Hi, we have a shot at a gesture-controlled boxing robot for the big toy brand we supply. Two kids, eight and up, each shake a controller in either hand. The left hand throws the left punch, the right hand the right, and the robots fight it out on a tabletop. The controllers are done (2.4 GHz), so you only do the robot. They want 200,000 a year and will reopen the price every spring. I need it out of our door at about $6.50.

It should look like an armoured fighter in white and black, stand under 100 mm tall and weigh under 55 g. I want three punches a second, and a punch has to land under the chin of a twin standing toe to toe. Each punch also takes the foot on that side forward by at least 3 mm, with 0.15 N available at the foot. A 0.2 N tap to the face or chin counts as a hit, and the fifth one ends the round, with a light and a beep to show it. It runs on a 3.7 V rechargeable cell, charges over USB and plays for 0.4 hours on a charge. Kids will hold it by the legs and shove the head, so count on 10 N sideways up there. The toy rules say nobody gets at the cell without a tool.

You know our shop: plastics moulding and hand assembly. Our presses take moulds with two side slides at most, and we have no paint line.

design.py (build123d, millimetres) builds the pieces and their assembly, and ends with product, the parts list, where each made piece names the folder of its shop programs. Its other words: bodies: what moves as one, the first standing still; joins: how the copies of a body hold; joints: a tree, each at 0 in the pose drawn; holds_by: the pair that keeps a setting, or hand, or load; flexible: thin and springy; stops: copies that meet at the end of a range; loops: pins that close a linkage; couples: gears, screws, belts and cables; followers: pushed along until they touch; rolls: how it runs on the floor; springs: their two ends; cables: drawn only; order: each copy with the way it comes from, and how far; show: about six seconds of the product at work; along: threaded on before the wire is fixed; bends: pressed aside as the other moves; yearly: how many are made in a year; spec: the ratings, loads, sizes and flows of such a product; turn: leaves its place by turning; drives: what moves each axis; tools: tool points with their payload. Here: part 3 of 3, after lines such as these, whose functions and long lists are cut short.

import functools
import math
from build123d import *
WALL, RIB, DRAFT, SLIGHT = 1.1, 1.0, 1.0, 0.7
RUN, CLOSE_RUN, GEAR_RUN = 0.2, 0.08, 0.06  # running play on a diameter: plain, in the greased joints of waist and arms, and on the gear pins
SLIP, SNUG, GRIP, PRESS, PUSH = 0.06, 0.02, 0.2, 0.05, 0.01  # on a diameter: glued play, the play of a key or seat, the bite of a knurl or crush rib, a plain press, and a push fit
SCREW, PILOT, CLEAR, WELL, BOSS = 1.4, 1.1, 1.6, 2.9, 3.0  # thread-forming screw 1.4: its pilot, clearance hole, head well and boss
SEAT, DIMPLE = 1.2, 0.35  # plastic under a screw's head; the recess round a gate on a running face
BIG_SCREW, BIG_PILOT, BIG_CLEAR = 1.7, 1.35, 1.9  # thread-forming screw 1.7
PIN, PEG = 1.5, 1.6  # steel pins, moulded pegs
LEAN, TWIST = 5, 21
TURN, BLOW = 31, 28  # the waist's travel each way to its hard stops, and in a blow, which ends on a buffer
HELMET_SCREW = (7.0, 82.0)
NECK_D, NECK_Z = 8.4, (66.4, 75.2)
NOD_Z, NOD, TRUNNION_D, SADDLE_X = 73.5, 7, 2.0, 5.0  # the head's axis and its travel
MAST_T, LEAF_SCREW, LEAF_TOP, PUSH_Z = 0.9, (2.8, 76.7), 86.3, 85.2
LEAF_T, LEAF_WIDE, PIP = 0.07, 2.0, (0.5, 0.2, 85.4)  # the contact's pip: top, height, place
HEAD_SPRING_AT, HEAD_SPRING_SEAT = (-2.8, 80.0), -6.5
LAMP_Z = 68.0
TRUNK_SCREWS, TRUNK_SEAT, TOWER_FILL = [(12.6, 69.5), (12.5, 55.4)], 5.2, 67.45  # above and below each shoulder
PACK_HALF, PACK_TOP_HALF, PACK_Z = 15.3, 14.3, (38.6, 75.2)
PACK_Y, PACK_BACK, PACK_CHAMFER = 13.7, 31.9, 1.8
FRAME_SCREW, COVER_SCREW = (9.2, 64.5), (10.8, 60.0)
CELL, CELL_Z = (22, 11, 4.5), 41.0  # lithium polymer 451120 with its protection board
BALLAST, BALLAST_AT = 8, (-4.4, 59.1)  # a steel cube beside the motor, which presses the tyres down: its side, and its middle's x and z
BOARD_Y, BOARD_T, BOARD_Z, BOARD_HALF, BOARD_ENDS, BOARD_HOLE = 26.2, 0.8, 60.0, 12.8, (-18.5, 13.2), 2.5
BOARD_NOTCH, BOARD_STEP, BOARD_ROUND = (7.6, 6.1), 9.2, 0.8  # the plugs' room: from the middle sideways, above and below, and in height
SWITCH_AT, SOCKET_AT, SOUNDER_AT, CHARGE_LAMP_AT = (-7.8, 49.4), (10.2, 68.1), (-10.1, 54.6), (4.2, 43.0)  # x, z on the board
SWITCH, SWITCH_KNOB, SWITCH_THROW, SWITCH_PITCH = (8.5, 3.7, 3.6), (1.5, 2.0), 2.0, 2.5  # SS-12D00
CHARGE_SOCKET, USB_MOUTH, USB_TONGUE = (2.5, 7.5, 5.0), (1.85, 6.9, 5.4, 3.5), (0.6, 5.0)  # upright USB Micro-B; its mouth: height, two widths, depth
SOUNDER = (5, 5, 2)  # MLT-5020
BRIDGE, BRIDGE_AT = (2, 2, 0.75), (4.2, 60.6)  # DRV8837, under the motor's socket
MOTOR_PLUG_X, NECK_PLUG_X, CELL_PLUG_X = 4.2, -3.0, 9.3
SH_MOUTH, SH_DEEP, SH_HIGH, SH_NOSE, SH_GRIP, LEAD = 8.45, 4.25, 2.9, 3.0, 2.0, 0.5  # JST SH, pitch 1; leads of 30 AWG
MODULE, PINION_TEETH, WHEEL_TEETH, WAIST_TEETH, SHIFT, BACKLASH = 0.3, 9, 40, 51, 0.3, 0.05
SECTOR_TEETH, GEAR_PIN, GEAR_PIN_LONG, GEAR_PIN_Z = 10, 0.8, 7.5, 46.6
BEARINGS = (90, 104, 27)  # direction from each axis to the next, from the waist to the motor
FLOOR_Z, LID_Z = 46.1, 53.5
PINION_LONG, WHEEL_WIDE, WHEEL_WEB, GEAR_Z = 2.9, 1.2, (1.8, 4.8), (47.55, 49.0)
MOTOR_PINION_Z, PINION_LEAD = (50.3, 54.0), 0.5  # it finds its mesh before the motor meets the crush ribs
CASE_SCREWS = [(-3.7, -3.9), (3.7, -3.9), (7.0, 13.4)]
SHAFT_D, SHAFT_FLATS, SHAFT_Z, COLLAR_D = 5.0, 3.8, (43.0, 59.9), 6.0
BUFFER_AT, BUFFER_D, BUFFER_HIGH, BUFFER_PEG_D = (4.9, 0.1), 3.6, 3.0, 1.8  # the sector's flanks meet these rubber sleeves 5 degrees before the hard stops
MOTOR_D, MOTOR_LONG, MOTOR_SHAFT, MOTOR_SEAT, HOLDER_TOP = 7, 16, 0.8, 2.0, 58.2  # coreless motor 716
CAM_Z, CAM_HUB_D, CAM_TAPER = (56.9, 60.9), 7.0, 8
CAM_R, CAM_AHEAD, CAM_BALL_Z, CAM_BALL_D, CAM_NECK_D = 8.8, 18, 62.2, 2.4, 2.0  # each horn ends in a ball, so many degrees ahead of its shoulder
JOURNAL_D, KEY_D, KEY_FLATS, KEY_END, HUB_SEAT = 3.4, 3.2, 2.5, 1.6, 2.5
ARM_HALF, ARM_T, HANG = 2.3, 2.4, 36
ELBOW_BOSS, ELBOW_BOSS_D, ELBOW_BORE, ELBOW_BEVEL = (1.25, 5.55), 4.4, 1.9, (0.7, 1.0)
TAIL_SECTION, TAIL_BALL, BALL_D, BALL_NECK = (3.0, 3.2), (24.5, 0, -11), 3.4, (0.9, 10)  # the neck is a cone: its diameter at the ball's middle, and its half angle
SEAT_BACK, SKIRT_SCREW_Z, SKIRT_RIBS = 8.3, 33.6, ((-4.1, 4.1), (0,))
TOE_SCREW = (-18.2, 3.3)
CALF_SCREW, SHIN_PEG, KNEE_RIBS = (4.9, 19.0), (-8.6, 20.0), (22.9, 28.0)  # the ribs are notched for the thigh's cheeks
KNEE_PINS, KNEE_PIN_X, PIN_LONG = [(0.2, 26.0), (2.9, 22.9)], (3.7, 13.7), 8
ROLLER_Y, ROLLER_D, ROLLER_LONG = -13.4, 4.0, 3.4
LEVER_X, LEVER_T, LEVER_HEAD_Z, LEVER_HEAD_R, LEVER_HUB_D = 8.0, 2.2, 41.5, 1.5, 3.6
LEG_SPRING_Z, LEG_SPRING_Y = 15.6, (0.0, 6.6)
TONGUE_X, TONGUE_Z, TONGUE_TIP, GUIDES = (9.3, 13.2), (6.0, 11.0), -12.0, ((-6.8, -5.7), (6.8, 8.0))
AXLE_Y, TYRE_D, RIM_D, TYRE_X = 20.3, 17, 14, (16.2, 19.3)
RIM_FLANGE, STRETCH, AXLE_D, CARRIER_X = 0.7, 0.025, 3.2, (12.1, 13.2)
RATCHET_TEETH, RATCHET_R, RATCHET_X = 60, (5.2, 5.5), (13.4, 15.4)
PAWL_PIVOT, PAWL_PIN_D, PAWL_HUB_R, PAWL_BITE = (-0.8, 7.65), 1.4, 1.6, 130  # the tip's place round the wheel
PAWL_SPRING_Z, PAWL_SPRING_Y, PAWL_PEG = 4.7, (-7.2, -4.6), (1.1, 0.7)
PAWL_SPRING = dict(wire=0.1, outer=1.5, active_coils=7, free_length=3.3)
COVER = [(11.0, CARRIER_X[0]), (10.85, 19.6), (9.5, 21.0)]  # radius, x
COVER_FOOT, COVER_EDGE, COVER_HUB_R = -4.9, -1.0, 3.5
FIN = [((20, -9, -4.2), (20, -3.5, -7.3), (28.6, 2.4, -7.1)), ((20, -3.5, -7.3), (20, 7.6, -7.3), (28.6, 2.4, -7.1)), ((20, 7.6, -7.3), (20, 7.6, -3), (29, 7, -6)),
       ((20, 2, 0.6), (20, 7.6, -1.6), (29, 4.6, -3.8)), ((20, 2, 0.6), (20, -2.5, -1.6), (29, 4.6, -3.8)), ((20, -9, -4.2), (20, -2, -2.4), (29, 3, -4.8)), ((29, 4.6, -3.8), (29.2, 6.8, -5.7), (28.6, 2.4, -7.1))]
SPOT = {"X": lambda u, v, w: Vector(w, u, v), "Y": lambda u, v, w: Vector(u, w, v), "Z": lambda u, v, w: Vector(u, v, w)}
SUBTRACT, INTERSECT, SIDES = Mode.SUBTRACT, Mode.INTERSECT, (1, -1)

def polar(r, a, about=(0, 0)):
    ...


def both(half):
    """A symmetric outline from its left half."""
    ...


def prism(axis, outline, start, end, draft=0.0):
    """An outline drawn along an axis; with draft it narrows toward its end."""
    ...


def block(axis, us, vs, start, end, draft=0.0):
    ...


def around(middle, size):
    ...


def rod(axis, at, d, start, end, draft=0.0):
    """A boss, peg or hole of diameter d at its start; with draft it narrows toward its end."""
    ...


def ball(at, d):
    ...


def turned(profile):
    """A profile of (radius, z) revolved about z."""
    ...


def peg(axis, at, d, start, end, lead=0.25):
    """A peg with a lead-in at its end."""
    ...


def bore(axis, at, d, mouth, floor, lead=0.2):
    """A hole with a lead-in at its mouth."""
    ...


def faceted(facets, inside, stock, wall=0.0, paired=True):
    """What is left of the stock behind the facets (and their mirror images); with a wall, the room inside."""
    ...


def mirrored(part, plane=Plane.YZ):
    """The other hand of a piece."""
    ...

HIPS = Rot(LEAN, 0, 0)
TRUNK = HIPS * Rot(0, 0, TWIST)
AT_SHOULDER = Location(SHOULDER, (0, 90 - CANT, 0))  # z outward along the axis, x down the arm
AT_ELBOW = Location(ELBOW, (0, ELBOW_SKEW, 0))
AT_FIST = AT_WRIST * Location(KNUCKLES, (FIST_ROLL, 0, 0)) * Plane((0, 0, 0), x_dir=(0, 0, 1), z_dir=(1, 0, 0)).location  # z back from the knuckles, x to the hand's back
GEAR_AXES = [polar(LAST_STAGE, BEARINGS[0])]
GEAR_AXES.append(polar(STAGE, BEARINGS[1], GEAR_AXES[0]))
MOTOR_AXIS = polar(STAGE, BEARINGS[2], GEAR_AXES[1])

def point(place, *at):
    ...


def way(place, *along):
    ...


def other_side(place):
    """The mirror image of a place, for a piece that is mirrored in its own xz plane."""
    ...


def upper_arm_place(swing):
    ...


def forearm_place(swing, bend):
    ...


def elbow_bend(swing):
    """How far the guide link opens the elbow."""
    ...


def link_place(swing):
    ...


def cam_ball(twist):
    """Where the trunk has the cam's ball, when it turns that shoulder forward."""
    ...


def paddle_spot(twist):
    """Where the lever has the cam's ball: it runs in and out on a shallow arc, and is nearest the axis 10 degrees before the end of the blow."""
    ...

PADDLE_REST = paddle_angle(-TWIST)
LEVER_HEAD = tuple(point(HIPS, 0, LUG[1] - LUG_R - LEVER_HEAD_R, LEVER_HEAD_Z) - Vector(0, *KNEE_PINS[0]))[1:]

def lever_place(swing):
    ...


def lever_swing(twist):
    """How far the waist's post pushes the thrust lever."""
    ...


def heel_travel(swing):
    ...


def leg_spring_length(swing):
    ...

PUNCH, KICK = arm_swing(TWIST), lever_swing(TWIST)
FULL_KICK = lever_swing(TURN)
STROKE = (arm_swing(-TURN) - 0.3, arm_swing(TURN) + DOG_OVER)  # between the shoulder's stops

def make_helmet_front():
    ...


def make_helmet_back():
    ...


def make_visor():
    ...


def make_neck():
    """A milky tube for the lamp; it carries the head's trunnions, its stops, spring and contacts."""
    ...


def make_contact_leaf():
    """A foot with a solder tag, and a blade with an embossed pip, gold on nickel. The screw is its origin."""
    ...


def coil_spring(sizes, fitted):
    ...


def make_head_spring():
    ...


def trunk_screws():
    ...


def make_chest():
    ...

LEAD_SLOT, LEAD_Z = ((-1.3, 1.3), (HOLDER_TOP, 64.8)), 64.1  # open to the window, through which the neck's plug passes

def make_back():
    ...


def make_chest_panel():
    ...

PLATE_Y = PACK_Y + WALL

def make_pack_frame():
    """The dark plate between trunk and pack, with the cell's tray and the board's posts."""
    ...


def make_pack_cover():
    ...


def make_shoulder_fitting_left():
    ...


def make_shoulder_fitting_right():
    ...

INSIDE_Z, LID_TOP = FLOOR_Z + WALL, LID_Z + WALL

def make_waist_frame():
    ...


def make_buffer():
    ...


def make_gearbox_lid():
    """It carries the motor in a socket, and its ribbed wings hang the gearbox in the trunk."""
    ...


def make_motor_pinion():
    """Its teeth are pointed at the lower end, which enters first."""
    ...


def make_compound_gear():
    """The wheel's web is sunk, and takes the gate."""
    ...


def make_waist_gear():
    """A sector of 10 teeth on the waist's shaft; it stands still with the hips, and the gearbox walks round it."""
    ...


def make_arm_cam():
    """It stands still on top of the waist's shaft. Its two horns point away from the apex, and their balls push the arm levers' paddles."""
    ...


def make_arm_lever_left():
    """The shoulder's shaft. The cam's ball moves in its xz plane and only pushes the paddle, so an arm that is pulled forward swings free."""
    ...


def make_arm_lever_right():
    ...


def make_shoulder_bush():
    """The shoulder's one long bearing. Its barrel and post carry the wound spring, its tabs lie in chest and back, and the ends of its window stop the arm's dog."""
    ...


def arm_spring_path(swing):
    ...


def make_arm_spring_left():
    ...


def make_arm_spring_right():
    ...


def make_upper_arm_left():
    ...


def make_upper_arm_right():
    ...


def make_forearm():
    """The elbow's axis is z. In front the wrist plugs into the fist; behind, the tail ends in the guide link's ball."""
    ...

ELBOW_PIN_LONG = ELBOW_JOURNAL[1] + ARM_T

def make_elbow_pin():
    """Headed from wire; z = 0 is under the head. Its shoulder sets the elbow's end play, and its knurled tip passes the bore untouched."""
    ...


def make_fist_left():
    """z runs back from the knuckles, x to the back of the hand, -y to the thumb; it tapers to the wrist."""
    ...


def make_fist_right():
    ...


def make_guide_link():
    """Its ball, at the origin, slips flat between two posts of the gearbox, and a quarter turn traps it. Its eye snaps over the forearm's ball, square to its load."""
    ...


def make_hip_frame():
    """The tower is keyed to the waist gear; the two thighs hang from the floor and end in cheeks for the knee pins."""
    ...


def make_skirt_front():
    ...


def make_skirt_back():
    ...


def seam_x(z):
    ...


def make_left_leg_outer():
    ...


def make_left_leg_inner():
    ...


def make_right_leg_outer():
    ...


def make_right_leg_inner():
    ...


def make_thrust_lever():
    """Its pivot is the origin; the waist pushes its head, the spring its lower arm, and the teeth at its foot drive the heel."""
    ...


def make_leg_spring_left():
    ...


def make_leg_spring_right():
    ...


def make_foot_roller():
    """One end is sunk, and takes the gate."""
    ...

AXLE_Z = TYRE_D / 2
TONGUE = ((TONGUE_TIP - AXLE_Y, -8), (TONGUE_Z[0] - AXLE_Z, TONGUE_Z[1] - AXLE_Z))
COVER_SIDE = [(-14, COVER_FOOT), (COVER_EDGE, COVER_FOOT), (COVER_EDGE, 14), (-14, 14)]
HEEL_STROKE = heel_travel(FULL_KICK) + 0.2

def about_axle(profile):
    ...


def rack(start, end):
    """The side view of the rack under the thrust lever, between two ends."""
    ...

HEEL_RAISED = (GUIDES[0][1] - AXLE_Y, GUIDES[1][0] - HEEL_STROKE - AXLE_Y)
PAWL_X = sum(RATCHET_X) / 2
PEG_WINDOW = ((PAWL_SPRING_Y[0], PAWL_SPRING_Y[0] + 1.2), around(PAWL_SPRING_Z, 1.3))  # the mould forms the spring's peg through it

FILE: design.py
def make_heel_carrier_left():
    """The tongue slides in the leg, between two ribs that stop its raised part; the plate carries wheel, pawl and cover."""
    (start, end), seat = HEEL_RAISED, PAWL_SPRING_Y[0]
    with BuildPart() as carrier:
        add(rod("X", (0, 0), 2 * (COVER[0][0] - WALL) - SLIP, *CARRIER_X))
        add(prism("X", [(-14, COVER_FOOT), (3, COVER_FOOT), (5, -2), (5, 3), (1.2, 8), (0.6, 14), (-14, 14)], 0, 30), mode=INTERSECT)
        add(block("X", *TONGUE, *TONGUE_X))
        add(block("X", HEEL_RAISED, (0, TONGUE[1][1] + 1.3), *TONGUE_X))
        add(prism("X", rack(start, end), LEVER_X - LEVER_T / 2, TONGUE_X[0]))
        for ys in ((TONGUE[0][0] + SEAT, start - RIB), (end + RIB, TONGUE[0][1] - SEAT)):
            add(block("X", ys, around(0, 2.6), TONGUE_X[0] - 0.01, CARRIER_X[0]), mode=SUBTRACT)
        add(block("X", (start + 0.4, end - 0.4), (-1.3, 2.5), TONGUE_X[1] + 0.01, TONGUE_X[0] + WALL), mode=SUBTRACT)
        add(peg("X", PAWL_PIVOT, PAWL_PIN_D, CARRIER_X[1], RATCHET_X[1] - 0.1, 0.15))
        add(block("X", (seat - 0.9, seat), around(PAWL_SPRING_Z, PAWL_SPRING["outer"]), CARRIER_X[1], RATCHET_X[1] - 0.2))
        add(peg("Y", (PAWL_X, PAWL_SPRING_Z), PAWL_PEG[0], seat, seat + PAWL_PEG[1], 0.15))
        add([block("X", *PEG_WINDOW, *CARRIER_X), rod("X", (0, 0), CLEAR, 5, 15)], mode=SUBTRACT)
    return carrier.part


def make_heel_carrier_right():
    return mirrored(make_heel_carrier_left())


@functools.cache
def fin(wall=0.0):
    return faceted(FIN, (23, 3, -5), block("X", (-14, 14), (-14, 14), COVER[-1][1] - WALL - bool(wall), 35), wall, paired=False)


def make_wheel_cover_left():
    """A mudguard with the wheel's axle, and the tail that keeps the robot from tipping."""
    (outer, rim), (shoulder, _), (_, plate) = COVER
    with BuildPart() as cover:
        add(about_axle([(0, rim), *COVER, (0, plate)]))
        add(about_axle([(0, rim - 1), (outer - WALL, rim - 1), (outer - WALL, CARRIER_X[1]), (shoulder - WALL, plate - WALL - 0.7), (shoulder - WALL - 0.7, plate - WALL), (0, plate - WALL)]), mode=SUBTRACT)
        add(prism("X", COVER_SIDE, 0, 30), mode=INTERSECT)
        add(rod("X", (0, 0), 2 * COVER_HUB_R, plate - WALL, plate + 0.4))
        add(fin())
        add(fin(1.2) & block("X", (-14, 14), (-14, -2.9), 0, 26.5), mode=SUBTRACT)
        add(rod("X", (0, 0), AXLE_D + 0.05, plate - WALL, CARRIER_X[1], DRAFT / 2))
        add(bore("X", (0, 0), PILOT, CARRIER_X[1], CARRIER_X[1] + 4.8), mode=SUBTRACT)
        add(block("X", TONGUE[0], (TONGUE[1][0] - SLIP / 2, TONGUE[1][1] + SLIP / 2), 0, CARRIER_X[1]), mode=SUBTRACT)
    return cover.part


def make_wheel_cover_right():
    return mirrored(make_wheel_cover_left())


def make_wheel_left():
    """The ratchet's steep faces meet the pawl when the wheel would roll back."""
    root, tip = RATCHET_R
    step, end = 360 / RATCHET_TEETH, COVER[-1][1] - WALL - RUN
    with BuildPart() as wheel:
        with BuildSketch(Plane.YZ.offset(RATCHET_X[0])):
            with BuildLine():
                Polyline([polar(r, PAWL_BITE + step * (k + part)) for k in range(RATCHET_TEETH) for r, part in ((root, 0), (tip, 0), (tip, 0.2))], close=True)
            make_face()
        extrude(amount=RATCHET_X[1] - RATCHET_X[0])
        add(about_axle([(0, RATCHET_X[1]), (RIM_D / 2 + RIM_FLANGE, RATCHET_X[1]), (RIM_D / 2 + RIM_FLANGE, TYRE_X[0]), (RIM_D / 2, TYRE_X[0]), (RIM_D / 2, TYRE_X[1] - 0.3), (RIM_D / 2 - 0.3, TYRE_X[1]),
                        (RIM_D / 2 - 1.1, TYRE_X[1]), (RIM_D / 2 - 1.2, TYRE_X[0] + 0.3), (2.8, TYRE_X[0] + 0.3), (2.7, end), (0, end)]))
        add(rod("X", (0, 0), AXLE_D + RUN + 0.05, end + 0.01, RATCHET_X[0] - 0.01, DRAFT / 2), mode=SUBTRACT)
    return wheel.part


def make_wheel_right():
    return mirrored(make_wheel_left())


def make_tyre():
    with BuildPart() as tyre:
        with BuildSketch(Plane.XY.offset(TYRE_X[0])):
            Circle(TYRE_D / 2)
            Circle(RIM_D * (1 - STRETCH) / 2, mode=SUBTRACT)
        extrude(amount=TYRE_X[1] - TYRE_X[0])
        fillet(tyre.edges().filter_by(GeomType.CIRCLE).group_by(SortBy.RADIUS)[-1], 0.6)
    return tyre.part


PAWL_T = RATCHET_X[1] - RATCHET_X[0] - 0.2


def make_pawl():
    """It hangs on its pin, the origin, and the spring on its back keeps it in the ratchet."""
    spot = lambda r, a: tuple(p - q for p, q in zip(polar(r, PAWL_BITE + a), PAWL_PIVOT))
    (root, tip), (y, z), half = RATCHET_R, (PAWL_SPRING_Y[1] - PAWL_PIVOT[0], PAWL_SPRING_Z - PAWL_PIVOT[1]), PAWL_SPRING["outer"] / 2
    with BuildPart() as pawl:
        with BuildSketch(Plane.YZ):
            Circle(PAWL_HUB_R)
            with BuildLine():
                Polyline(spot(root + 0.05, -0.3), spot(tip + 0.25, -0.4), (y, z - half), (y, z + half), spot(7.6, -9), (-0.5, 1.2), (0.5, -0.9), spot(6.2, -18), spot(tip + 0.1, -4.2), close=True)
            make_face()
            Circle((PAWL_PIN_D + RUN) / 2, mode=SUBTRACT)
        extrude(amount=PAWL_T / 2, both=True)
        add(peg("Y", (0, z), PAWL_PEG[0], y, y - PAWL_PEG[1], 0.15))
    return pawl.part


PAWL_SPRING_FITTED = PAWL_SPRING_Y[1] - PAWL_SPRING_Y[0]


def make_pawl_spring():
    return coil_spring(PAWL_SPRING, PAWL_SPRING_FITTED)


# ---------------------------------------------------------------- board and bought parts
BOARD_OUTLINE = [(-BOARD_HALF, -BOARD_STEP), (-BOARD_NOTCH[1], -BOARD_STEP), (-BOARD_NOTCH[1], BOARD_ENDS[0]), (BOARD_HALF, BOARD_ENDS[0]),
                 *both([(BOARD_HALF, BOARD_ENDS[1]), (BOARD_NOTCH[0], BOARD_ENDS[1]), (BOARD_NOTCH[0], BOARD_STEP)])]


def on_board(x, z):
    """A place of the trunk, in the board's own coordinates."""
    return -x, z - BOARD_Z


def board_face():
    with BuildSketch() as outline:
        with BuildLine():
            Polyline(BOARD_OUTLINE, close=True)
        make_face()
        fillet(outline.vertices(), BOARD_ROUND)
    return outline.sketch


def make_board():
    with BuildPart() as board:
        extrude(board_face(), BOARD_T)
        with Locations([on_board(hand * COVER_SCREW[0], COVER_SCREW[1]) for hand in SIDES]):
            Hole(BOARD_HOLE / 2)
    return board.part


def make_socket(ways):
    """JST SH, side entry; its mouth is at y = 0 and faces +y."""
    with BuildPart() as socket:
        add(block("Y", around(0, ways + 2), (0, SH_HIGH), -SH_DEEP, 0))
        add(make_plug(ways, 0), mode=SUBTRACT)
    return socket.part


def make_plug(ways, tight=0.04):
    """JST SH; the rib under its nose is its key."""
    with BuildPart() as plug:
        add(block("Y", around(0, ways + 1 + tight), (0.8, SH_HIGH - 0.4), -SH_NOSE, 0))
        add(block("Y", around(0, ways - 1), (0.4, 0.8), -SH_NOSE, 0))
        add(block("Y", around(0, ways + 2), (0.1, SH_HIGH), 0, SH_GRIP))
    return plug.part


def make_charge_socket():
    """Its pins, like the switch's, go through the board and are clipped; they are not drawn"""
    (thick, long, high), (gap, wide, narrow, deep) = CHARGE_SOCKET, USB_MOUTH
    mouth = [(gap / 2, -wide / 2), (gap / 2, wide / 2), ((wide - narrow - gap) / 2, wide / 2), (-gap / 2, narrow / 2), (-gap / 2, -narrow / 2), ((wide - narrow - gap) / 2, -wide / 2)]
    with BuildPart() as socket:
        add(block("Z", around(0, thick), around(0, long), 0, high))
        add(prism("Z", mouth, high - deep, high), mode=SUBTRACT)
        add(block("Z", around(0.35, USB_TONGUE[0]), around(0, USB_TONGUE[1]), high - deep, high - 0.8))
    return socket.part


def make_switch_case():
    long, wide, high = SWITCH
    with BuildPart() as case:
        add(block("Z", around(0, long), around(0, wide), 0, high))
        add(block("Z", around(0, SWITCH_KNOB[0] + SWITCH_THROW), around(0, SWITCH_KNOB[0] + 0.1), high - 1.5, high), mode=SUBTRACT)
    return case.part


def make_switch_slider():
    size, proud = SWITCH_KNOB
    return block("Z", around(0, size), around(0, size), SWITCH[2] - 1.5, SWITCH[2] + proud)


def make_sounder():
    with BuildPart() as sounder:
        Box(*SOUNDER, align=(Align.CENTER, Align.CENTER, Align.MIN))
        chamfer(sounder.edges().filter_by(Axis.Z), 0.6)
        add(rod("Z", (0, 0), 1.0, SOUNDER[2], SOUNDER[2] - 0.6), mode=SUBTRACT)
    return sounder.part


def make_motor_bridge():
    with BuildPart() as bridge:
        Box(*BRIDGE, align=(Align.CENTER, Align.CENTER, Align.MIN))
    return bridge.part


def make_cell():
    with BuildPart() as cell:
        Box(*CELL, align=(Align.CENTER, Align.MIN, Align.MIN))
        fillet(cell.edges().filter_by(Axis.X), 1)
    return cell.part


def make_ballast():
    with BuildPart() as ballast:
        Box(BALLAST, BALLAST, BALLAST, align=(Align.CENTER, Align.MIN, Align.CENTER))
    return ballast.part


MOTOR_TAGS = 1.6  # half the pitch of its leads


def make_motor_case():
    """Its face is at z = 0, and its shaft points down."""
    r = MOTOR_D / 2
    return turned([(MOTOR_SHAFT / 2 + 0.02, 0), (r - 0.2, 0), (r, 0.2), (r, MOTOR_LONG - 0.3), (r - 0.3, MOTOR_LONG), (0, MOTOR_LONG), (0, 4), (MOTOR_SHAFT / 2 + 0.02, 4)])


def make_motor_shaft():
    return rod("Z", (0, 0), MOTOR_SHAFT, MOTOR_PINION_Z[0] - LID_TOP, 4)


def make_lamp():
    with BuildPart() as lamp:
        add(rod("Z", (0, 0), 3.8, 0, 1))
        add(rod("Z", (0, 0), 3, 1, 3.66))
        add(ball((0, 0, 3.66), 3))
        for hand in SIDES:
            add(block("Z", around(hand * 1.25, 0.5), around(0, 0.5), -4, 0))
    return lamp.part


def make_pin(d, long):
    return turned([(0, 0), (0.4 * d, 0), (d / 2, 0.1 * d), (d / 2, long - 0.1 * d), (0.4 * d, long), (0, long)])


def make_screw(d, long):
    head, high = {SCREW: (2.7, 1.16), BIG_SCREW: (3.2, 1.41)}[d]
    with BuildPart() as screw:
        add(turned([(0, -long), (0.15, -long), (d / 2, 0.8 * d - long), (d / 2, 0), (head / 2, 0), (head / 2, 0.57 * high), (0.35 * head, high), (0, high)]))
        for size in ((d, 0.3), (0.3, d)):
            add(block("Z", around(0, size[0]), around(0, size[1]), 0.4 * high, high), mode=SUBTRACT)
    return screw.part


# ---------------------------------------------------------------- where the pieces stand; a pair's left one (1) comes first
SWING, KICKED = {1: 0, -1: PUNCH}, {1: 0, -1: KICK}


def facing(axis, at, level, toward):
    """The place of a screw's head or a pin's end, with z pointing along the axis."""
    return Plane(SPOT[axis](*at, level), z_dir=SPOT[axis](0, 0, toward)).location


def sided(side, place):
    return place if side > 0 else other_side(place)


def meshed(angle, teeth, bearing, others):
    """The angle at which a gear meshes with the one that stands at this angle."""
    return bearing + 180 + 180 / others - (angle - bearing) * teeth / others


GEAR_ANGLES = [meshed(BEARINGS[0] - TWIST + 180 / WAIST_TEETH, WAIST_TEETH, BEARINGS[0], PINION_TEETH)]
GEAR_ANGLES.append(meshed(GEAR_ANGLES[0], WHEEL_TEETH, BEARINGS[1], PINION_TEETH))
MOTOR_ANGLE = meshed(GEAR_ANGLES[1], WHEEL_TEETH, BEARINGS[2], PINION_TEETH)
SHOULDERS = {side: TRUNK * sided(side, AT_SHOULDER) for side in SIDES}
ARM_LEVERS = {side: TRUNK * sided(side, AT_SHOULDER * Rot(0, 0, 180 - PADDLE_REST - SWING[side])) for side in SIDES}
UPPER_ARMS = {side: TRUNK * sided(side, upper_arm_place(SWING[side])) for side in SIDES}
FOREARMS = {side: TRUNK * sided(side, forearm_place(SWING[side], elbow_bend(SWING[side]))) for side in SIDES}
FISTS = {side: TRUNK * sided(side, forearm_place(SWING[side], elbow_bend(SWING[side])) * AT_FIST) for side in SIDES}
LINKS = {side: TRUNK * sided(side, link_place(SWING[side])) for side in SIDES}
THRUST_LEVERS = {side: Pos((side - 1) * LEVER_X, 0, 0) * lever_place(KICKED[side]) for side in SIDES}
HEELS = {side: Pos(0, AXLE_Y + heel_travel(KICKED[side]), AXLE_Z) for side in SIDES}
PAWLS = {side: HEELS[side] * Pos(side * PAWL_X, *PAWL_PIVOT) for side in SIDES}
PAWL_SPRINGS = {side: HEELS[side] * facing("Y", (side * PAWL_X, PAWL_SPRING_Z), PAWL_SPRING_Y[0], 1) for side in SIDES}
ROLLERS = {side: facing("X", (ROLLER_Y, ROLLER_D / 2), side * seam_x(ROLLER_D / 2), side) for side in SIDES}
LEG_SPRINGS = {side: facing("Y", (side * LEVER_X, LEG_SPRING_Z), LEG_SPRING_Y[1], -1) for side in SIDES}
LEAVES = {side: TRUNK * Plane((side * LEAF_SCREW[0], -side * MAST_T / 2, LEAF_SCREW[1]), x_dir=(side, 0, 0), z_dir=(0, -side, 0)).location for side in SIDES}
AT_BOARD = TRUNK * Plane((0, BOARD_Y, BOARD_Z), x_dir=(-1, 0, 0), z_dir=(0, 1, 0)).location
PLUGS = {name: AT_BOARD * Location((-x, up * SH_MOUTH, BOARD_T), (0, 0, 90 - 90 * up)) for name, x, up in (("motor", MOTOR_PLUG_X, 1), ("cell", CELL_PLUG_X, -1), ("neck", NECK_PLUG_X, 1))}
AT_SWITCH = AT_BOARD * Pos(*on_board(*SWITCH_AT), BOARD_T)

AT_MOTOR = TRUNK * Pos(*MOTOR_AXIS, LID_TOP)

if __name__ == "__main__":
    screw, short_screw, long_screw, big_screw = make_screw(SCREW, 5), make_screw(SCREW, 3), make_screw(SCREW, 8), make_screw(BIG_SCREW, 6)
    pin, knee_pin, gear_pin = make_pin(PIN, PIN_LONG), make_pin(PIN, KNEE_PIN_X[1] - KNEE_PIN_X[0]), make_pin(GEAR_PIN, GEAR_PIN_LONG)
    gear, buffer, bush, forearm, elbow_pin, link = make_compound_gear(), make_buffer(), make_shoulder_bush(), make_forearm(), make_elbow_pin(), make_guide_link()
    thrust_lever, roller, tyre, pawl, pawl_spring, leaf = make_thrust_lever(), make_foot_roller(), make_tyre(), make_pawl(), make_pawl_spring(), make_contact_leaf()
    socket, plug = make_socket(2), make_plug(2)
    assembly = Compound(children=[
        HIPS * make_hip_frame(),  # Hip frame-1
        HIPS * make_skirt_front(),  # Skirt front-1
        HIPS * make_skirt_back(),  # Skirt back-1
        HIPS * facing("Y", (0, SKIRT_SCREW_Z), SEAT, 1) * screw,  # Skirt screw-1
        HIPS * make_waist_gear(),  # Waist gear-1
        HIPS * make_arm_cam(),  # Arm cam-1
        HIPS * facing("Z", (0, 0), SHAFT_Z[0] - WALL, -1) * big_screw,  # Waist screw-1
        HIPS * facing("Z", (0, 0), CAM_Z[1], 1) * big_screw,  # Waist screw-2
        Location() * make_left_leg_outer(),  # Left leg outer-1
        Location() * make_left_leg_inner(),  # Left leg inner-1
        Location() * make_right_leg_outer(),  # Right leg outer-1
        Location() * make_right_leg_inner(),  # Right leg inner-1
        *[facing("X", TOE_SCREW, side * (seam_x(TOE_SCREW[1]) + SEAT), side) * screw for side in SIDES],  # Toe screw
        *[facing("X", CALF_SCREW, side * (seam_x(CALF_SCREW[1]) + SEAT), side) * screw for side in SIDES],  # Calf screw
        *[facing("X", at, side * KNEE_PIN_X[0], side) * knee_pin for side in SIDES for at in KNEE_PINS],  # Knee pin
        *[ROLLERS[side] * Pos(0, 0, -PIN_LONG / 2) * pin for side in SIDES],  # Roller pin
        *[ROLLERS[side] * roller for side in SIDES],  # Foot roller
        *[THRUST_LEVERS[side] * thrust_lever for side in SIDES],  # Thrust lever
        LEG_SPRINGS[1] * make_leg_spring_left(),  # Leg spring left-1
        LEG_SPRINGS[-1] * make_leg_spring_right(),  # Leg spring right-1
        HEELS[1] * make_heel_carrier_left(),  # Heel carrier left-1
        HEELS[-1] * make_heel_carrier_right(),  # Heel carrier right-1
        HEELS[1] * make_wheel_cover_left(),  # Wheel cover left-1
        HEELS[-1] * make_wheel_cover_right(),  # Wheel cover right-1
        *[HEELS[side] * facing("X", (0, 0), side * CARRIER_X[0], -side) * screw for side in SIDES],  # Axle screw
        HEELS[1] * make_wheel_left(),  # Wheel left-1
        HEELS[-1] * make_wheel_right(),  # Wheel right-1
        *[HEELS[side] * facing("X", (0, 0), 0, side) * tyre for side in SIDES],  # Tyre
        *[PAWLS[side] * pawl for side in SIDES],  # Pawl
        *[PAWL_SPRINGS[side] * pawl_spring for side in SIDES],  # Pawl spring
        TRUNK * make_waist_frame(),  # Waist frame-1
        *[TRUNK * Pos(side * BUFFER_AT[0], BUFFER_AT[1], INSIDE_Z) * buffer for side in SIDES],  # Buffer
        TRUNK * make_gearbox_lid(),  # Gearbox lid-1
        *[TRUNK * Pos(*at, LID_TOP) * screw for at in CASE_SCREWS],  # Lid screw
        *[TRUNK * Pos(*at, GEAR_PIN_Z) * gear_pin for at in GEAR_AXES],  # Gear pin
        *[TRUNK * Location((*at, z), (0, 0, angle)) * gear for at, z, angle in zip(GEAR_AXES, GEAR_Z, GEAR_ANGLES)],  # Compound gear
        TRUNK * Location((*MOTOR_AXIS, MOTOR_PINION_Z[0]), (0, 0, MOTOR_ANGLE)) * make_motor_pinion(),  # Motor pinion-1
        AT_MOTOR * make_motor_case(),  # Motor case-1
        AT_MOTOR * make_motor_shaft(),  # Motor shaft-1
        TRUNK * make_chest(),  # Chest-1
        TRUNK * make_chest_panel(),  # Chest panel-1
        TRUNK * make_back(),  # Back-1
        *[TRUNK * facing("Y", at, TRUNK_SEAT, 1) * long_screw for at in trunk_screws()],  # Trunk screw
        TRUNK * make_pack_frame(),  # Pack frame-1
        *[TRUNK * facing("Y", (side * FRAME_SCREW[0], FRAME_SCREW[1]), PLATE_Y, 1) * screw for side in SIDES],  # Frame screw
        TRUNK * make_shoulder_fitting_left(),  # Shoulder fitting left-1
        TRUNK * make_shoulder_fitting_right(),  # Shoulder fitting right-1
        TRUNK * make_pack_cover(),  # Pack cover-1
        *[TRUNK * facing("Y", (side * COVER_SCREW[0], COVER_SCREW[1]), BOARD_Y + BOARD_T + RIB, 1) * screw for side in SIDES],  # Cover screw
        TRUNK * Pos(0, PLATE_Y, CELL_Z) * make_cell(),  # Cell-1
        TRUNK * Pos(BALLAST_AT[0], PLATE_Y, BALLAST_AT[1]) * make_ballast(),  # Ballast-1
        AT_BOARD * make_board(),  # Board-1
        AT_SWITCH * make_switch_case(),  # Switch case-1
        AT_SWITCH * Pos(-SWITCH_THROW / 2, 0, 0) * make_switch_slider(),  # Switch slider-1
        AT_BOARD * Pos(*on_board(*SOCKET_AT), BOARD_T) * make_charge_socket(),  # Charge socket-1
        AT_BOARD * Pos(*on_board(*SOUNDER_AT), BOARD_T) * make_sounder(),  # Sounder-1
        AT_BOARD * Pos(*on_board(*BRIDGE_AT), BOARD_T) * make_motor_bridge(),  # Motor bridge-1
        PLUGS["motor"] * socket,  # Motor socket-1
        PLUGS["motor"] * plug,  # Motor plug-1
        PLUGS["cell"] * make_socket(3),  # Cell socket-1
        PLUGS["cell"] * make_plug(3),  # Cell plug-1
        PLUGS["neck"] * make_socket(4),  # Neck socket-1
        PLUGS["neck"] * make_plug(4),  # Neck plug-1
        TRUNK * make_neck(),  # Neck-1
        TRUNK * Pos(0, 0, LAMP_Z) * make_lamp(),  # Lamp-1
        *[LEAVES[side] * leaf for side in SIDES],  # Contact leaf
        *[LEAVES[side] * Pos(0, 0, LEAF_T) * short_screw for side in SIDES],  # Leaf screw
        TRUNK * facing("Y", HEAD_SPRING_AT, HEAD_SPRING_SEAT, 1) * make_head_spring(),  # Head spring-1
        TRUNK * make_helmet_front(),  # Helmet front-1
        TRUNK * make_helmet_back(),  # Helmet back-1
        TRUNK * make_visor(),  # Visor-1
        *[TRUNK * facing("Y", (side * HELMET_SCREW[0], HELMET_SCREW[1]), SEAT, 1) * screw for side in SIDES],  # Helmet screw
        *[SHOULDERS[side] * bush for side in SIDES],  # Shoulder bush
        ARM_LEVERS[1] * make_arm_lever_left(),  # Arm lever left-1
        ARM_LEVERS[-1] * make_arm_lever_right(),  # Arm lever right-1
        SHOULDERS[1] * make_arm_spring_left(),  # Arm spring left-1
        SHOULDERS[-1] * make_arm_spring_right(),  # Arm spring right-1
        UPPER_ARMS[1] * make_upper_arm_left(),  # Upper arm left-1
        UPPER_ARMS[-1] * make_upper_arm_right(),  # Upper arm right-1
        *[UPPER_ARMS[side] * Pos(0, 0, HUB_SEAT) * screw for side in SIDES],  # Hub screw
        *[UPPER_ARMS[side] * AT_ELBOW * Pos(0, 0, ELBOW_PIN_LONG - ARM_T / 2) * elbow_pin for side in SIDES],  # Elbow pin
        *[FOREARMS[side] * forearm for side in SIDES],  # Forearm
        FISTS[1] * make_fist_left(),  # Fist left-1
        FISTS[-1] * make_fist_right(),  # Fist right-1
        *[LINKS[side] * link for side in SIDES],  # Guide link
    ])


# ---------------------------------------------------------------- the product
def xyz(v):
    return [round(c, 4) for c in v]


def made(material, finish, *names):
    return {name: {"folder": name.lower().replace(" ", "_"), "material": material, "finish": finish} for name in names}


def bought(what, *names, **more):
    return {name: {"bought": what, **more} for name in names}


def copies(name, count=2):
    return [f"{name}-{k + 1}" for k in range(count)]


def knee_pins(n):
    return copies("Knee pin", 2 * n)[-2:]


def on_trunk(*at):
    return xyz(point(TRUNK, *at))


def hinge(name, on, moves, place, sense=1, **more):
    return {"name": name, "type": "hinge", "on": on, "moves": moves, "at": xyz(place.position), "axis": xyz(way(place, 0, 0, sense)), **more}


def spring_tip(side, end):
    tip = arm_spring_path(SWING[side])[-end] @ end
    return xyz(point(SHOULDERS[side], tip.X, side * tip.Y, tip.Z))


def put(*parts, way=None):
    return {"put": list(parts), **({} if way is None else {"from": xyz(Vector(way).normalized()), "travel": 45})}


def group(name, *steps):
    return {"group": name, "steps": list(steps)}


def lead(colour, *stations):
    """A lead on the trunk, through places with their directions."""
    return {"d": LEAD, "finish": f"{colour} plastic", "through": [["trunk", on_trunk(*at), xyz(way(TRUNK, *along).normalized())] for at, along in stations]}


PLUG_Y, PLUG_V = BOARD_Y + BOARD_T + SH_HIGH / 2, SH_MOUTH + SH_GRIP


def leads(side):
    """One pole each of motor, lamp and hit contacts."""
    up, down, rear, arch = (0, 0, 1), (0, 0, -1), (0, 1, 0), PACK_Z[1] - 2
    into = lambda x: [((x, PLUG_Y - 2, arch), rear), ((x, PLUG_Y, BOARD_Z + PLUG_V), down)]
    to_pack = lambda k: [((0.6 * k, 8, LEAD_Z), rear), ((0.6 * k, PACK_Y, LEAD_Z), rear), ((0.6 * k, PLATE_Y + 0.9, LEAD_Z + 2), up),
                         ((NECK_PLUG_X + k, PLATE_Y + 1.6, arch - 2), up), ((NECK_PLUG_X + k, PLATE_Y + 3.6, arch), rear), *into(NECK_PLUG_X + k)]
    tag = (side * (LEAF_SCREW[0] + 2.3), -side * MAST_T / 2 + LEAF_T * (side < 0), LEAF_SCREW[1] + 0.75)
    return [lead("red" if side > 0 else "blue", ((MOTOR_AXIS[0] + side * MOTOR_TAGS, MOTOR_AXIS[1], LID_TOP + MOTOR_LONG), up), ((MOTOR_PLUG_X + side * 0.7, MOTOR_AXIS[1] + 2.6, arch), rear), *into(MOTOR_PLUG_X + side / 2)),
            lead("green" if side > 0 else "yellow", ((side * 1.25, 0.25, LEAD_Z + 0.2), rear), *to_pack(1.5 * side)),
            lead("white", (tag, rear), ((tag[0], 2.2, tag[2]), rear), ((side * 3, 4.3, tag[2] + 0.6), (-side, 0, 0.2)), ((side * 0.3, 2.5, NECK_Z[1]), down), ((side * 0.3, 2.5, NECK_Z[0] - 0.3), down), ((side * 0.3, 4.5, LEAD_Z), rear), *to_pack(side / 2))]


def cell_leads():
    """Plus, minus and the thermistor."""
    return [lead(colour, ((CELL[0] / 2, PLATE_Y + 8.5 - k, CELL_Z + 2), (1, 0, 0)), ((CELL[0] / 2 + 2, PLATE_Y + 10 - k, CELL_Z + 3.5), (0, 0.7, 1)), ((CELL_PLUG_X + k, PLUG_Y, BOARD_Z - PLUG_V), (0, 0, 1)))
            for colour, k in (("red", 1), ("black", 0), ("yellow", -1))]


PAIR = ((1, "left", 1), (-1, "right", 2))
SOLDERED = ("Sounder-1", "Motor bridge-1", "Charge socket-1", "Motor socket-1", "Cell socket-1", "Neck socket-1")
UP, REAR, ACROSS = way(TRUNK, 0, 0, 1), way(TRUNK, 0, 1, 0), Rot(0, 90, 0)
LINK_SWING, PAWL_LIFT, STRIDE = 30, 10, round(heel_travel(lever_swing(BLOW)) / 2, 1)
STALL = 0.00062 * (WHEEL_TEETH / PINION_TEETH) ** 2 * WAIST_TEETH / PINION_TEETH * 0.6  # N m at the waist: 0.8 A through cell, fuse and bridge, and greased gears that pass 60%
WHITE, BLACK, POM = "white plastic", "black plastic", "acetal (POM)"
product = {
    "name": "Gesture-controlled boxing robot",
    "yearly": 200000,
    "pieces": {
        **made("ABS", WHITE, "Helmet front", "Helmet back", "Chest", "Back", "Pack cover", "Shoulder fitting left", "Shoulder fitting right", "Skirt front", "Skirt back",
                  "Upper arm left", "Upper arm right", "Forearm", "Fist left", "Fist right", "Left leg outer", "Left leg inner", "Right leg outer", "Right leg inner",
                  "Wheel cover left", "Wheel cover right"),
        **made("ABS", BLACK, "Visor", "Chest panel", "Waist frame", "Gearbox lid", "Hip frame", "Shoulder bush"),
        **made("ABS", "dark grey plastic", "Pack frame"),
        **made("PC", WHITE, "Neck"),
        # Gears, waist shaft, the cam's balls, shoulder bushes, elbows, ball joints, racks and heel slides are assembled with silicone grease
        **made("PA6", WHITE, "Arm cam"),
        **made(POM, WHITE, "Motor pinion", "Compound gear", "Waist gear", "Arm lever left", "Arm lever right", "Heel carrier left", "Heel carrier right", "Pawl", "Foot roller"),
        **made(POM, BLACK, "Guide link", "Thrust lever", "Wheel left", "Wheel right"),
        **made("TPE", "black rubber", "Tyre", "Buffer"),  # the tyres of a soft grade, 30 Shore A
        **made("spring steel", "steel", "Head spring", "Pawl spring", "Leg spring left", "Leg spring right", "Arm spring left", "Arm spring right"),
        "Contact leaf": {"folder": "contact_leaf", "material": "phosphor bronze", "finish": "gold", "flexible": True},
        "Elbow pin": {"folder": "elbow_pin", "material": "cold-heading steel C10C", "finish": "nickel"},
        "Board": {"folder": "board", "material": "FR4", "finish": "green plastic"},
        **bought("TAPPING 1.4x5", "Skirt screw", "Toe screw", "Calf screw", "Axle screw", "Lid screw", "Frame screw", "Cover screw", "Helmet screw", "Hub screw"),
        **bought("ISO2338 1.5x10", "Knee pin"),
        **bought("TAPPING 1.4x3", "Leaf screw"),
        **bought("TAPPING 1.4x8", "Trunk screw"),
        **bought("TAPPING 1.7x6", "Waist screw"),
        **bought("steel pin 1.5 x 8, diamond-knurled at both ends", "Roller pin", finish="steel", material="steel", grams=0.11),
        **bought("ground steel shaft 0.8 x 7.5", "Gear pin", finish="steel", material="steel", grams=0.03),
        **bought("LED 3", "Lamp"),
        **bought("coreless motor 716, 3.7 V, 3.5 ohm, 0.8 mN m at stall, knurled shaft", "Motor case", finish="steel", material="steel", grams=2.8),
        **bought("coreless motor 716, 3.7 V, 3.5 ohm, 0.8 mN m at stall, knurled shaft", "Motor shaft", finish="steel", material="steel", grams=0.04),
        **bought("lithium polymer cell 451120, 3.7 V 80 mAh 15 C, with protection circuit and 10k thermistor", "Cell", finish="aluminium", material="aluminium", grams=2.3),
        **bought("square steel bar 8 x 8, cut 8 long and zinc-plated", "Ballast", finish="steel", material="steel", grams=4.0),
        **bought("slide switch SS-12D00, 50 V 0.5 A", "Switch case", finish="steel", material="steel", grams=0.25),
        **bought("slide switch SS-12D00, 50 V 0.5 A", "Switch slider", finish=BLACK, material="PA6", grams=0.02),
        **bought("magnetic sounder MLT-5020, 3.6 V 100 mA", "Sounder", finish=BLACK, material="PA6", grams=0.1),
        **bought("motor bridge DRV8837, WSON 2 x 2, 11 V 1.8 A", "Motor bridge", finish=BLACK, material="bakelite", grams=0.01),
        **bought("charging socket USB Micro-B, upright, 5 V 1.8 A", "Charge socket", finish="steel", material="steel", grams=0.25),
        **bought("socket JST SH SM02B, 1 A", "Motor socket", finish="beige plastic", material="PA6", grams=0.06),
        **bought("socket JST SH SM03B, 1 A", "Cell socket", finish="beige plastic", material="PA6", grams=0.08),
        **bought("socket JST SH SM04B, 1 A", "Neck socket", finish="beige plastic", material="PA6", grams=0.09),
        **bought("keyed plug JST SHR-02, 1 A", "Motor plug", finish=WHITE, material="PA6", grams=0.04),
        **bought("keyed plug JST SHR-03, 1 A", "Cell plug", finish=WHITE, material="PA6", grams=0.05),
        **bought("keyed plug JST SHR-04, 1 A", "Neck plug", finish=WHITE, material="PA6", grams=0.07),
    },
    "bodies": {
        "hips": ["Hip frame-1"],
        "trunk": ["Waist frame-1", *copies("Buffer"), "Gearbox lid-1", *copies("Lid screw", 3), *copies("Gear pin"), "Motor case-1", "Chest-1", "Chest panel-1", "Back-1", *copies("Trunk screw", 4),
                  "Pack frame-1", *copies("Frame screw"), "Shoulder fitting left-1", "Shoulder fitting right-1", "Pack cover-1", *copies("Cover screw"), "Cell-1", "Ballast-1", "Board-1",
                  "Switch case-1", *SOLDERED, "Motor plug-1", "Cell plug-1", "Neck plug-1", "Neck-1", "Lamp-1", *copies("Contact leaf"), *copies("Leaf screw"), "Head spring-1",
                  *copies("Shoulder bush"), "Arm spring left-1", "Arm spring right-1"],
        "last gear": ["Compound gear-1"], "first gear": ["Compound gear-2"], "rotor": ["Motor shaft-1", "Motor pinion-1"], "slider": ["Switch slider-1"],
        "head": ["Helmet front-1", "Helmet back-1", "Visor-1", *copies("Helmet screw")],
        **{f"{hand} {body}": parts for side, hand, n in PAIR for body, parts in {
            "upper arm": [f"Arm lever {hand}-1", f"Upper arm {hand}-1", f"Hub screw-{n}", f"Elbow pin-{n}"], "forearm": [f"Forearm-{n}", f"Fist {hand}-1"], "link": [f"Guide link-{n}"],
            "lever": [f"Thrust lever-{n}"], "heel": [f"Heel carrier {hand}-1", f"Wheel cover {hand}-1", f"Axle screw-{n}", f"Pawl spring-{n}"],
            "wheel": [f"Wheel {hand}-1", f"Tyre-{n}"], "pawl": [f"Pawl-{n}"], "roller": [f"Foot roller-{n}"]}.items()},
    },
    "joins": [
        ["Visor-1", "Helmet front-1", "glue"], ["Chest panel-1", "Chest-1", "glue"], ["Cell-1", "Pack frame-1", "glue"], ["Ballast-1", "Pack frame-1", "glue"], ["Lamp-1", "Neck-1", "glue"],
        ["Motor case-1", "Gearbox lid-1", "press"], ["Motor pinion-1", "Motor shaft-1", "press"], ["Board-1", "Pack frame-1", "press"],
        *[[part, "Board-1", "solder"] for part in ("Switch case-1", *SOLDERED)], *[[f"{name} plug-1", f"{name} socket-1", "press"] for name in ("Motor", "Cell", "Neck")],
        *[join for side, hand, n in PAIR for join in (
            [f"Gear pin-{n}", "Waist frame-1", "press"], [f"Shoulder fitting {hand}-1", "Pack frame-1", "glue"], [f"Elbow pin-{n}", f"Upper arm {hand}-1", "press"],
            [f"Fist {hand}-1", f"Forearm-{n}", "glue"], [f"Tyre-{n}", f"Wheel {hand}-1", "press"], [f"Buffer-{n}", "Waist frame-1", "press"],
            *[[part, f"{hand.title()} leg {half}-1", "press"] for part in (*knee_pins(n), f"Roller pin-{n}") for half in ("inner", "outer")])],
    ],
    "joints": [
        hinge("waist", "hips", "trunk", HIPS * Pos(0, 0, FLOOR_Z), range=[-TURN - TWIST, TURN - TWIST]),
        hinge("last gear", "trunk", "last gear", TRUNK * Pos(*GEAR_AXES[0], GEAR_Z[0])),
        hinge("first gear", "trunk", "first gear", TRUNK * Pos(*GEAR_AXES[1], GEAR_Z[1])),
        hinge("rotor", "trunk", "rotor", AT_MOTOR),
        hinge("nod", "trunk", "head", TRUNK * facing("X", (0, NOD_Z), 0, -1), range=[0, NOD]),
        {"name": "power", "type": "slide", "on": "trunk", "moves": "slider", "at": xyz(point(AT_SWITCH, 0, 0, SWITCH[2])), "axis": xyz(way(AT_SWITCH, 1, 0, 0)),
         "range": [0, SWITCH_THROW], "holds_by": ["Switch case-1", "Switch slider-1"]},
        *[joint for side, hand, n in PAIR for joint in (
            hinge(f"{hand} shoulder", "trunk", f"{hand} upper arm", SHOULDERS[side], -side, range=[swing - SWING[side] for swing in STROKE]),
            hinge(f"{hand} elbow", f"{hand} upper arm", f"{hand} forearm", FOREARMS[side] * Pos(0, 0, sum(ELBOW_BOSS) / 2), side,
                  range=[elbow_bend(swing) - elbow_bend(SWING[side]) for swing in STROKE]),
            {"name": f"{hand} link", "type": "ball", "on": "trunk", "moves": f"{hand} link", "at": xyz(LINKS[side].position), "axis": xyz(way(LINKS[side], 1, 0, 0)), "range": [-LINK_SWING, LINK_SWING]},
            hinge(f"{hand} lever", "hips", f"{hand} lever", THRUST_LEVERS[side] * ACROSS, range=[-KICKED[side], FULL_KICK - KICKED[side]]),
            {"name": f"{hand} heel", "type": "slide", "on": "hips", "moves": f"{hand} heel", "at": [side * sum(TONGUE_X) / 2, 0, AXLE_Z], "axis": [0, 1, 0],
             "range": [-heel_travel(KICKED[side]), HEEL_STROKE - heel_travel(KICKED[side])]},
            hinge(f"{hand} wheel", f"{hand} heel", f"{hand} wheel", HEELS[side] * Pos(side * TYRE_X[0], 0, 0) * ACROSS),
            hinge(f"{hand} pawl", f"{hand} heel", f"{hand} pawl", PAWLS[side] * ACROSS, range=[-PAWL_LIFT, 1]),
            hinge(f"{hand} roller", "hips", f"{hand} roller", Pos(ROLLERS[side].position) * ACROSS))],
    ],
    "stops": [
        {"joint": "nod", "at": 0, "between": ["Helmet back-1", "Neck-1"]}, {"joint": "nod", "at": NOD, "between": ["Helmet front-1", "Neck-1"]},
        *[{"joint": f"{hand} shoulder", "at": swing - SWING[side], "between": [f"Upper arm {hand}-1", f"Shoulder bush-{n}"]} for side, hand, n in PAIR for swing in STROKE],
        *[{"joint": "waist", "at": side * TURN - TWIST, "between": ["Waist frame-1", "Hip frame-1"]} for side in SIDES],
        *[{"joint": f"{hand} heel", "at": end - heel_travel(KICKED[side]), "between": [f"Heel carrier {hand}-1", f"{hand.title()} leg outer-1"]} for side, hand, n in PAIR for end in (0, HEEL_STROKE)],
    ],
    "loops": [loop for side, hand, n in PAIR for loop in (
        {"between": [f"{hand} link", f"{hand} forearm"], "type": "ball", "at": xyz(point(FOREARMS[side], *TAIL_BALL)), "axis": xyz(way(LINKS[side], 0, 1, 0))},
        {"between": [f"{hand} upper arm", "hips"], "type": "slot", "at": xyz(point(HIPS, side * cam_ball(0).X, cam_ball(0).Y, CAM_BALL_Z)), "axis": xyz(way(SHOULDERS[side], 0, 0, 1)),
         "along": xyz(way(ARM_LEVERS[side], *(paddle_spot(-TURN) - paddle_spot(CAM_AHEAD))).normalized())})],
    "couples": [
        {"follows": "last gear", "drive": "waist", "ratio": WAIST_TEETH / PINION_TEETH, "between": ["Compound gear-1", "Waist gear-1"]},
        {"follows": "first gear", "drive": "last gear", "ratio": -WHEEL_TEETH / PINION_TEETH, "between": ["Compound gear-2", "Compound gear-1"]},
        {"follows": "rotor", "drive": "first gear", "ratio": -WHEEL_TEETH / PINION_TEETH, "between": ["Motor pinion-1", "Compound gear-2"]},
        *[{"follows": f"{hand} heel", "drive": f"{hand} lever", "ratio": heel_travel(1), "between": [f"Heel carrier {hand}-1", f"Thrust lever-{n}"]} for side, hand, n in PAIR],
    ],
    "followers": [follower for side, hand, n in PAIR for follower in (
        {"joint": f"{hand} lever", "between": [f"Thrust lever-{n}", "Waist frame-1"], "toward": -1},
        {"joint": f"{hand} pawl", "between": [f"Pawl-{n}", f"Wheel {hand}-1"], "toward": 1})],
    "bends": [["Contact leaf-1", "Helmet front-1"], *[[buffer, "Waist gear-1"] for buffer in copies("Buffer")]],
    "springs": [
        {"copy": "Head spring-1", "from": ["trunk", on_trunk(HEAD_SPRING_AT[0], -MAST_T / 2, HEAD_SPRING_AT[1])], "to": ["head", on_trunk(HEAD_SPRING_AT[0], HEAD_SPRING_SEAT, HEAD_SPRING_AT[1])]},
        *[spring for side, hand, n in PAIR for spring in (
            {"copy": f"Arm spring {hand}-1", "from": ["trunk", spring_tip(side, 0)], "to": [f"{hand} upper arm", spring_tip(side, 1)]},
            {"copy": f"Pawl spring-{n}", "from": [f"{hand} heel", xyz(PAWL_SPRINGS[side].position)], "to": [f"{hand} pawl", xyz(point(PAWL_SPRINGS[side], 0, 0, PAWL_SPRING_FITTED))]},
            {"copy": f"Leg spring {hand}-1", "from": ["hips", xyz(LEG_SPRINGS[side].position)], "to": [f"{hand} lever", xyz(point(LEG_SPRINGS[side], 0, 0, leg_spring_length(KICKED[side])))]})],
    ],
    "rolls": {"along": [0, -1, 0], "wheels": [wheel for side, hand, n in PAIR for wheel in ([f"{hand} wheel", f"Tyre-{n}"], [f"{hand} roller", f"Foot roller-{n}"])]},
    # A blow is a ramped pulse of about 130 ms, trimmed to the cell's voltage. The controller follows the turn by the motor's back voltage, brakes before the buffer, and drives the trunk back;
    # the leg springs help it to the middle. The fist rises under an opponent's chin, whose head trips at about 0.06 N.
    "drives": [{"joint": "waist", "by": ["Motor case-1", "Motor shaft-1"], "rated": round(0.25 * STALL, 4), "peak": round(STALL, 4), "speed": 640, "brake": False}],
    "tools": [{"on": f"Fist {hand}-1", "at": xyz(FISTS[side].position), "payload_kg": 0} for side, hand, n in PAIR],
    # Supply: the cell, 3.7 V and 1 A at most, comes through the cell plug to a MOSFET (4 A), which the slide switch opens and shuts; all but the charger lies behind it.
    # Motor (0.8 A at stall): a resettable fuse (holds 0.35 A) and a DRV8837 bridge (1.8 A, with brake and cut-outs), by the motor plug. Dividers take the cell's and both motor leads' voltages to the controller.
    # The regulator (3.0 V, 30 mA) feeds the radio controller. Lamp (7 mA): a MOSFET; hit contacts: a port of the controller; both by the neck plug. The sounder (0.1 A, silent during a blow) and its MOSFET are on the board.
    # The USB socket (5 V, 70 mA) feeds the charger, which reads the cell's thermistor by the cell plug and lights a lamp while it charges. All leads ride on the trunk, so none crosses a joint.
    "cables": [*leads(1), *leads(-1), *cell_leads()],
    "order": [
        put("Waist frame-1"), put(*copies("Gear pin"), *copies("Buffer"), way=UP), put("Waist gear-1", way=UP), put("Compound gear-1", way=UP), put("Compound gear-2", way=UP),
        put("Gearbox lid-1", way=UP), put(*copies("Lid screw", 3), way=UP), put("Arm cam-1", way=UP), put("Waist screw-2", way=UP),
        group("hip unit", put("Hip frame-1"), *[{"put": [f"Thrust lever-{n}"], "path": [[0, 1.2, 0], xyz(way(THRUST_LEVERS[side], 0, *LEVER_HEAD) * -1.6)]} for side, hand, n in PAIR]),
        put("@hip unit", way=-UP), put("Waist screw-1", way=-UP),
        *[step for side, hand, n in PAIR for step in (
            put(f"{hand.title()} leg inner-1", way=-UP), put(*knee_pins(n), f"Roller pin-{n}", way=(side, 0, 0)),
            put(f"Foot roller-{n}", f"Leg spring {hand}-1", way=(side, 0, 0)),
            group(f"{hand} tyred wheel", put(f"Wheel {hand}-1"), put(f"Tyre-{n}", way=(side, 0, 0))),
            group(f"{hand} heel unit", put(f"Heel carrier {hand}-1"), put(f"Pawl-{n}", way=(side, 0, 0)), put(f"Pawl spring-{n}", way=(side, 0, 0)), put(f"@{hand} tyred wheel", way=(side, 0, 0)),
                  put(f"Wheel cover {hand}-1", way=(side, 0, 0)), put(f"Axle screw-{n}", way=(-side, 0, 0))),
            put(f"@{hand} heel unit", way=(side, 0, 0)), put(f"{hand.title()} leg outer-1", way=(side, 0, 0)), put(f"Toe screw-{n}", f"Calf screw-{n}", way=(side, 0, 0)))],
        put("Skirt front-1", way=way(HIPS, 0, -1, 0)), put("Skirt back-1", way=way(HIPS, 0, 1, 0)), put("Skirt screw-1", way=way(HIPS, 0, 1, 0)),
        put("Chest-1", way=-REAR), put("Chest panel-1", way=-REAR),
        *[step for side, hand, n in PAIR for out in [way(SHOULDERS[side], 0, 0, 1)] for step in (
            group(f"{hand} shoulder unit", put(f"Shoulder bush-{n}"), put(f"Arm spring {hand}-1", way=-out), put(f"Arm lever {hand}-1", way=-out),
                  put(f"Upper arm {hand}-1", way=out), put(f"Hub screw-{n}", way=out)),
            {"put": [f"@{hand} shoulder unit"], "path": [xyz(REAR * 2), xyz(out * 4.5), xyz(REAR * 40)]} if SWING[side] else put(f"@{hand} shoulder unit", way=REAR))],
        group("head unit", put("Neck-1"), put("Lamp-1", way=-UP), put("Contact leaf-1", way=-REAR), put("Leaf screw-1", way=-REAR), put("Contact leaf-2", way=REAR), put("Leaf screw-2", way=REAR),
              put("Head spring-1", way=-REAR), put("Helmet front-1", way=-REAR), put("Visor-1", way=-REAR), put("Helmet back-1", way=REAR), put(*copies("Helmet screw"), way=REAR)),
        put("@head unit", way=REAR), put("Back-1", way=REAR), put(*copies("Trunk screw", 4), way=REAR),
        group("pack plate", put("Pack frame-1"), put("Shoulder fitting left-1", "Shoulder fitting right-1", way=-REAR)),
        put("@pack plate", way=REAR), put(*copies("Frame screw"), way=REAR),
        group("motor unit", put("Motor case-1", "Motor shaft-1"), put("Motor pinion-1", way=-UP)), put("@motor unit", way=UP), put("Cell-1", way=REAR), put("Ballast-1", way=REAR),
        group("board unit", put("Board-1"), put("Switch case-1", "Switch slider-1", way=REAR), put(*SOLDERED, way=REAR)), put("@board unit", way=REAR),
        put("Motor plug-1", "Neck plug-1", way=UP), {"put": ["Cell plug-1"], "path": [xyz(-UP * (SH_NOSE + 0.1)), xyz(REAR * 10)]},
        put("Pack cover-1", way=REAR), put(*copies("Cover screw"), way=REAR),
        *[step for side, hand, n in PAIR for step in (
            {**put(f"Guide link-{n}", way=way(LINKS[side], 1, 0, 0) - UP * UP.dot(way(LINKS[side], 1, 0, 0))),
             "turn": {"at": xyz(LINKS[side].position), "axis": xyz(way(LINKS[side], side, 0, 0)), "angle": 90}},
            put(f"Forearm-{n}", way=way(LINKS[side], 0, -side, 0)),
            put(f"Elbow pin-{n}", way=way(FOREARMS[side], 0, 0, 1)), put(f"Fist {hand}-1", way=way(FISTS[side], 0, 0, -1)))],
    ],
    "show": [
        {"light": True, "move": {"waist": -TWIST}, "seconds": 0.6},
        *[{"move": {"waist": side * BLOW - TWIST, "roll": (k + 1) * STRIDE}, "seconds": 0.8} for k, side in enumerate((-1, 1, -1, 1))],
        {"move": {"waist": -TWIST}, "seconds": 0.5}, {"move": {"nod": NOD}, "seconds": 0.4}, {"move": {"nod": 0}, "seconds": 0.4}, {"move": {"waist": 0}, "seconds": 0.6},
    ],
    "spec": {"grams": 53, "size": [None, None, 90], "volts": 3.7, "run_hours": 0.4,
             "work": [{"drive": "waist", "by": "motor", "out": "left heel", "travel": round(heel_travel(FULL_KICK), 1), "newtons": 0.15, "rated": round(1000 * STALL)}]},
}
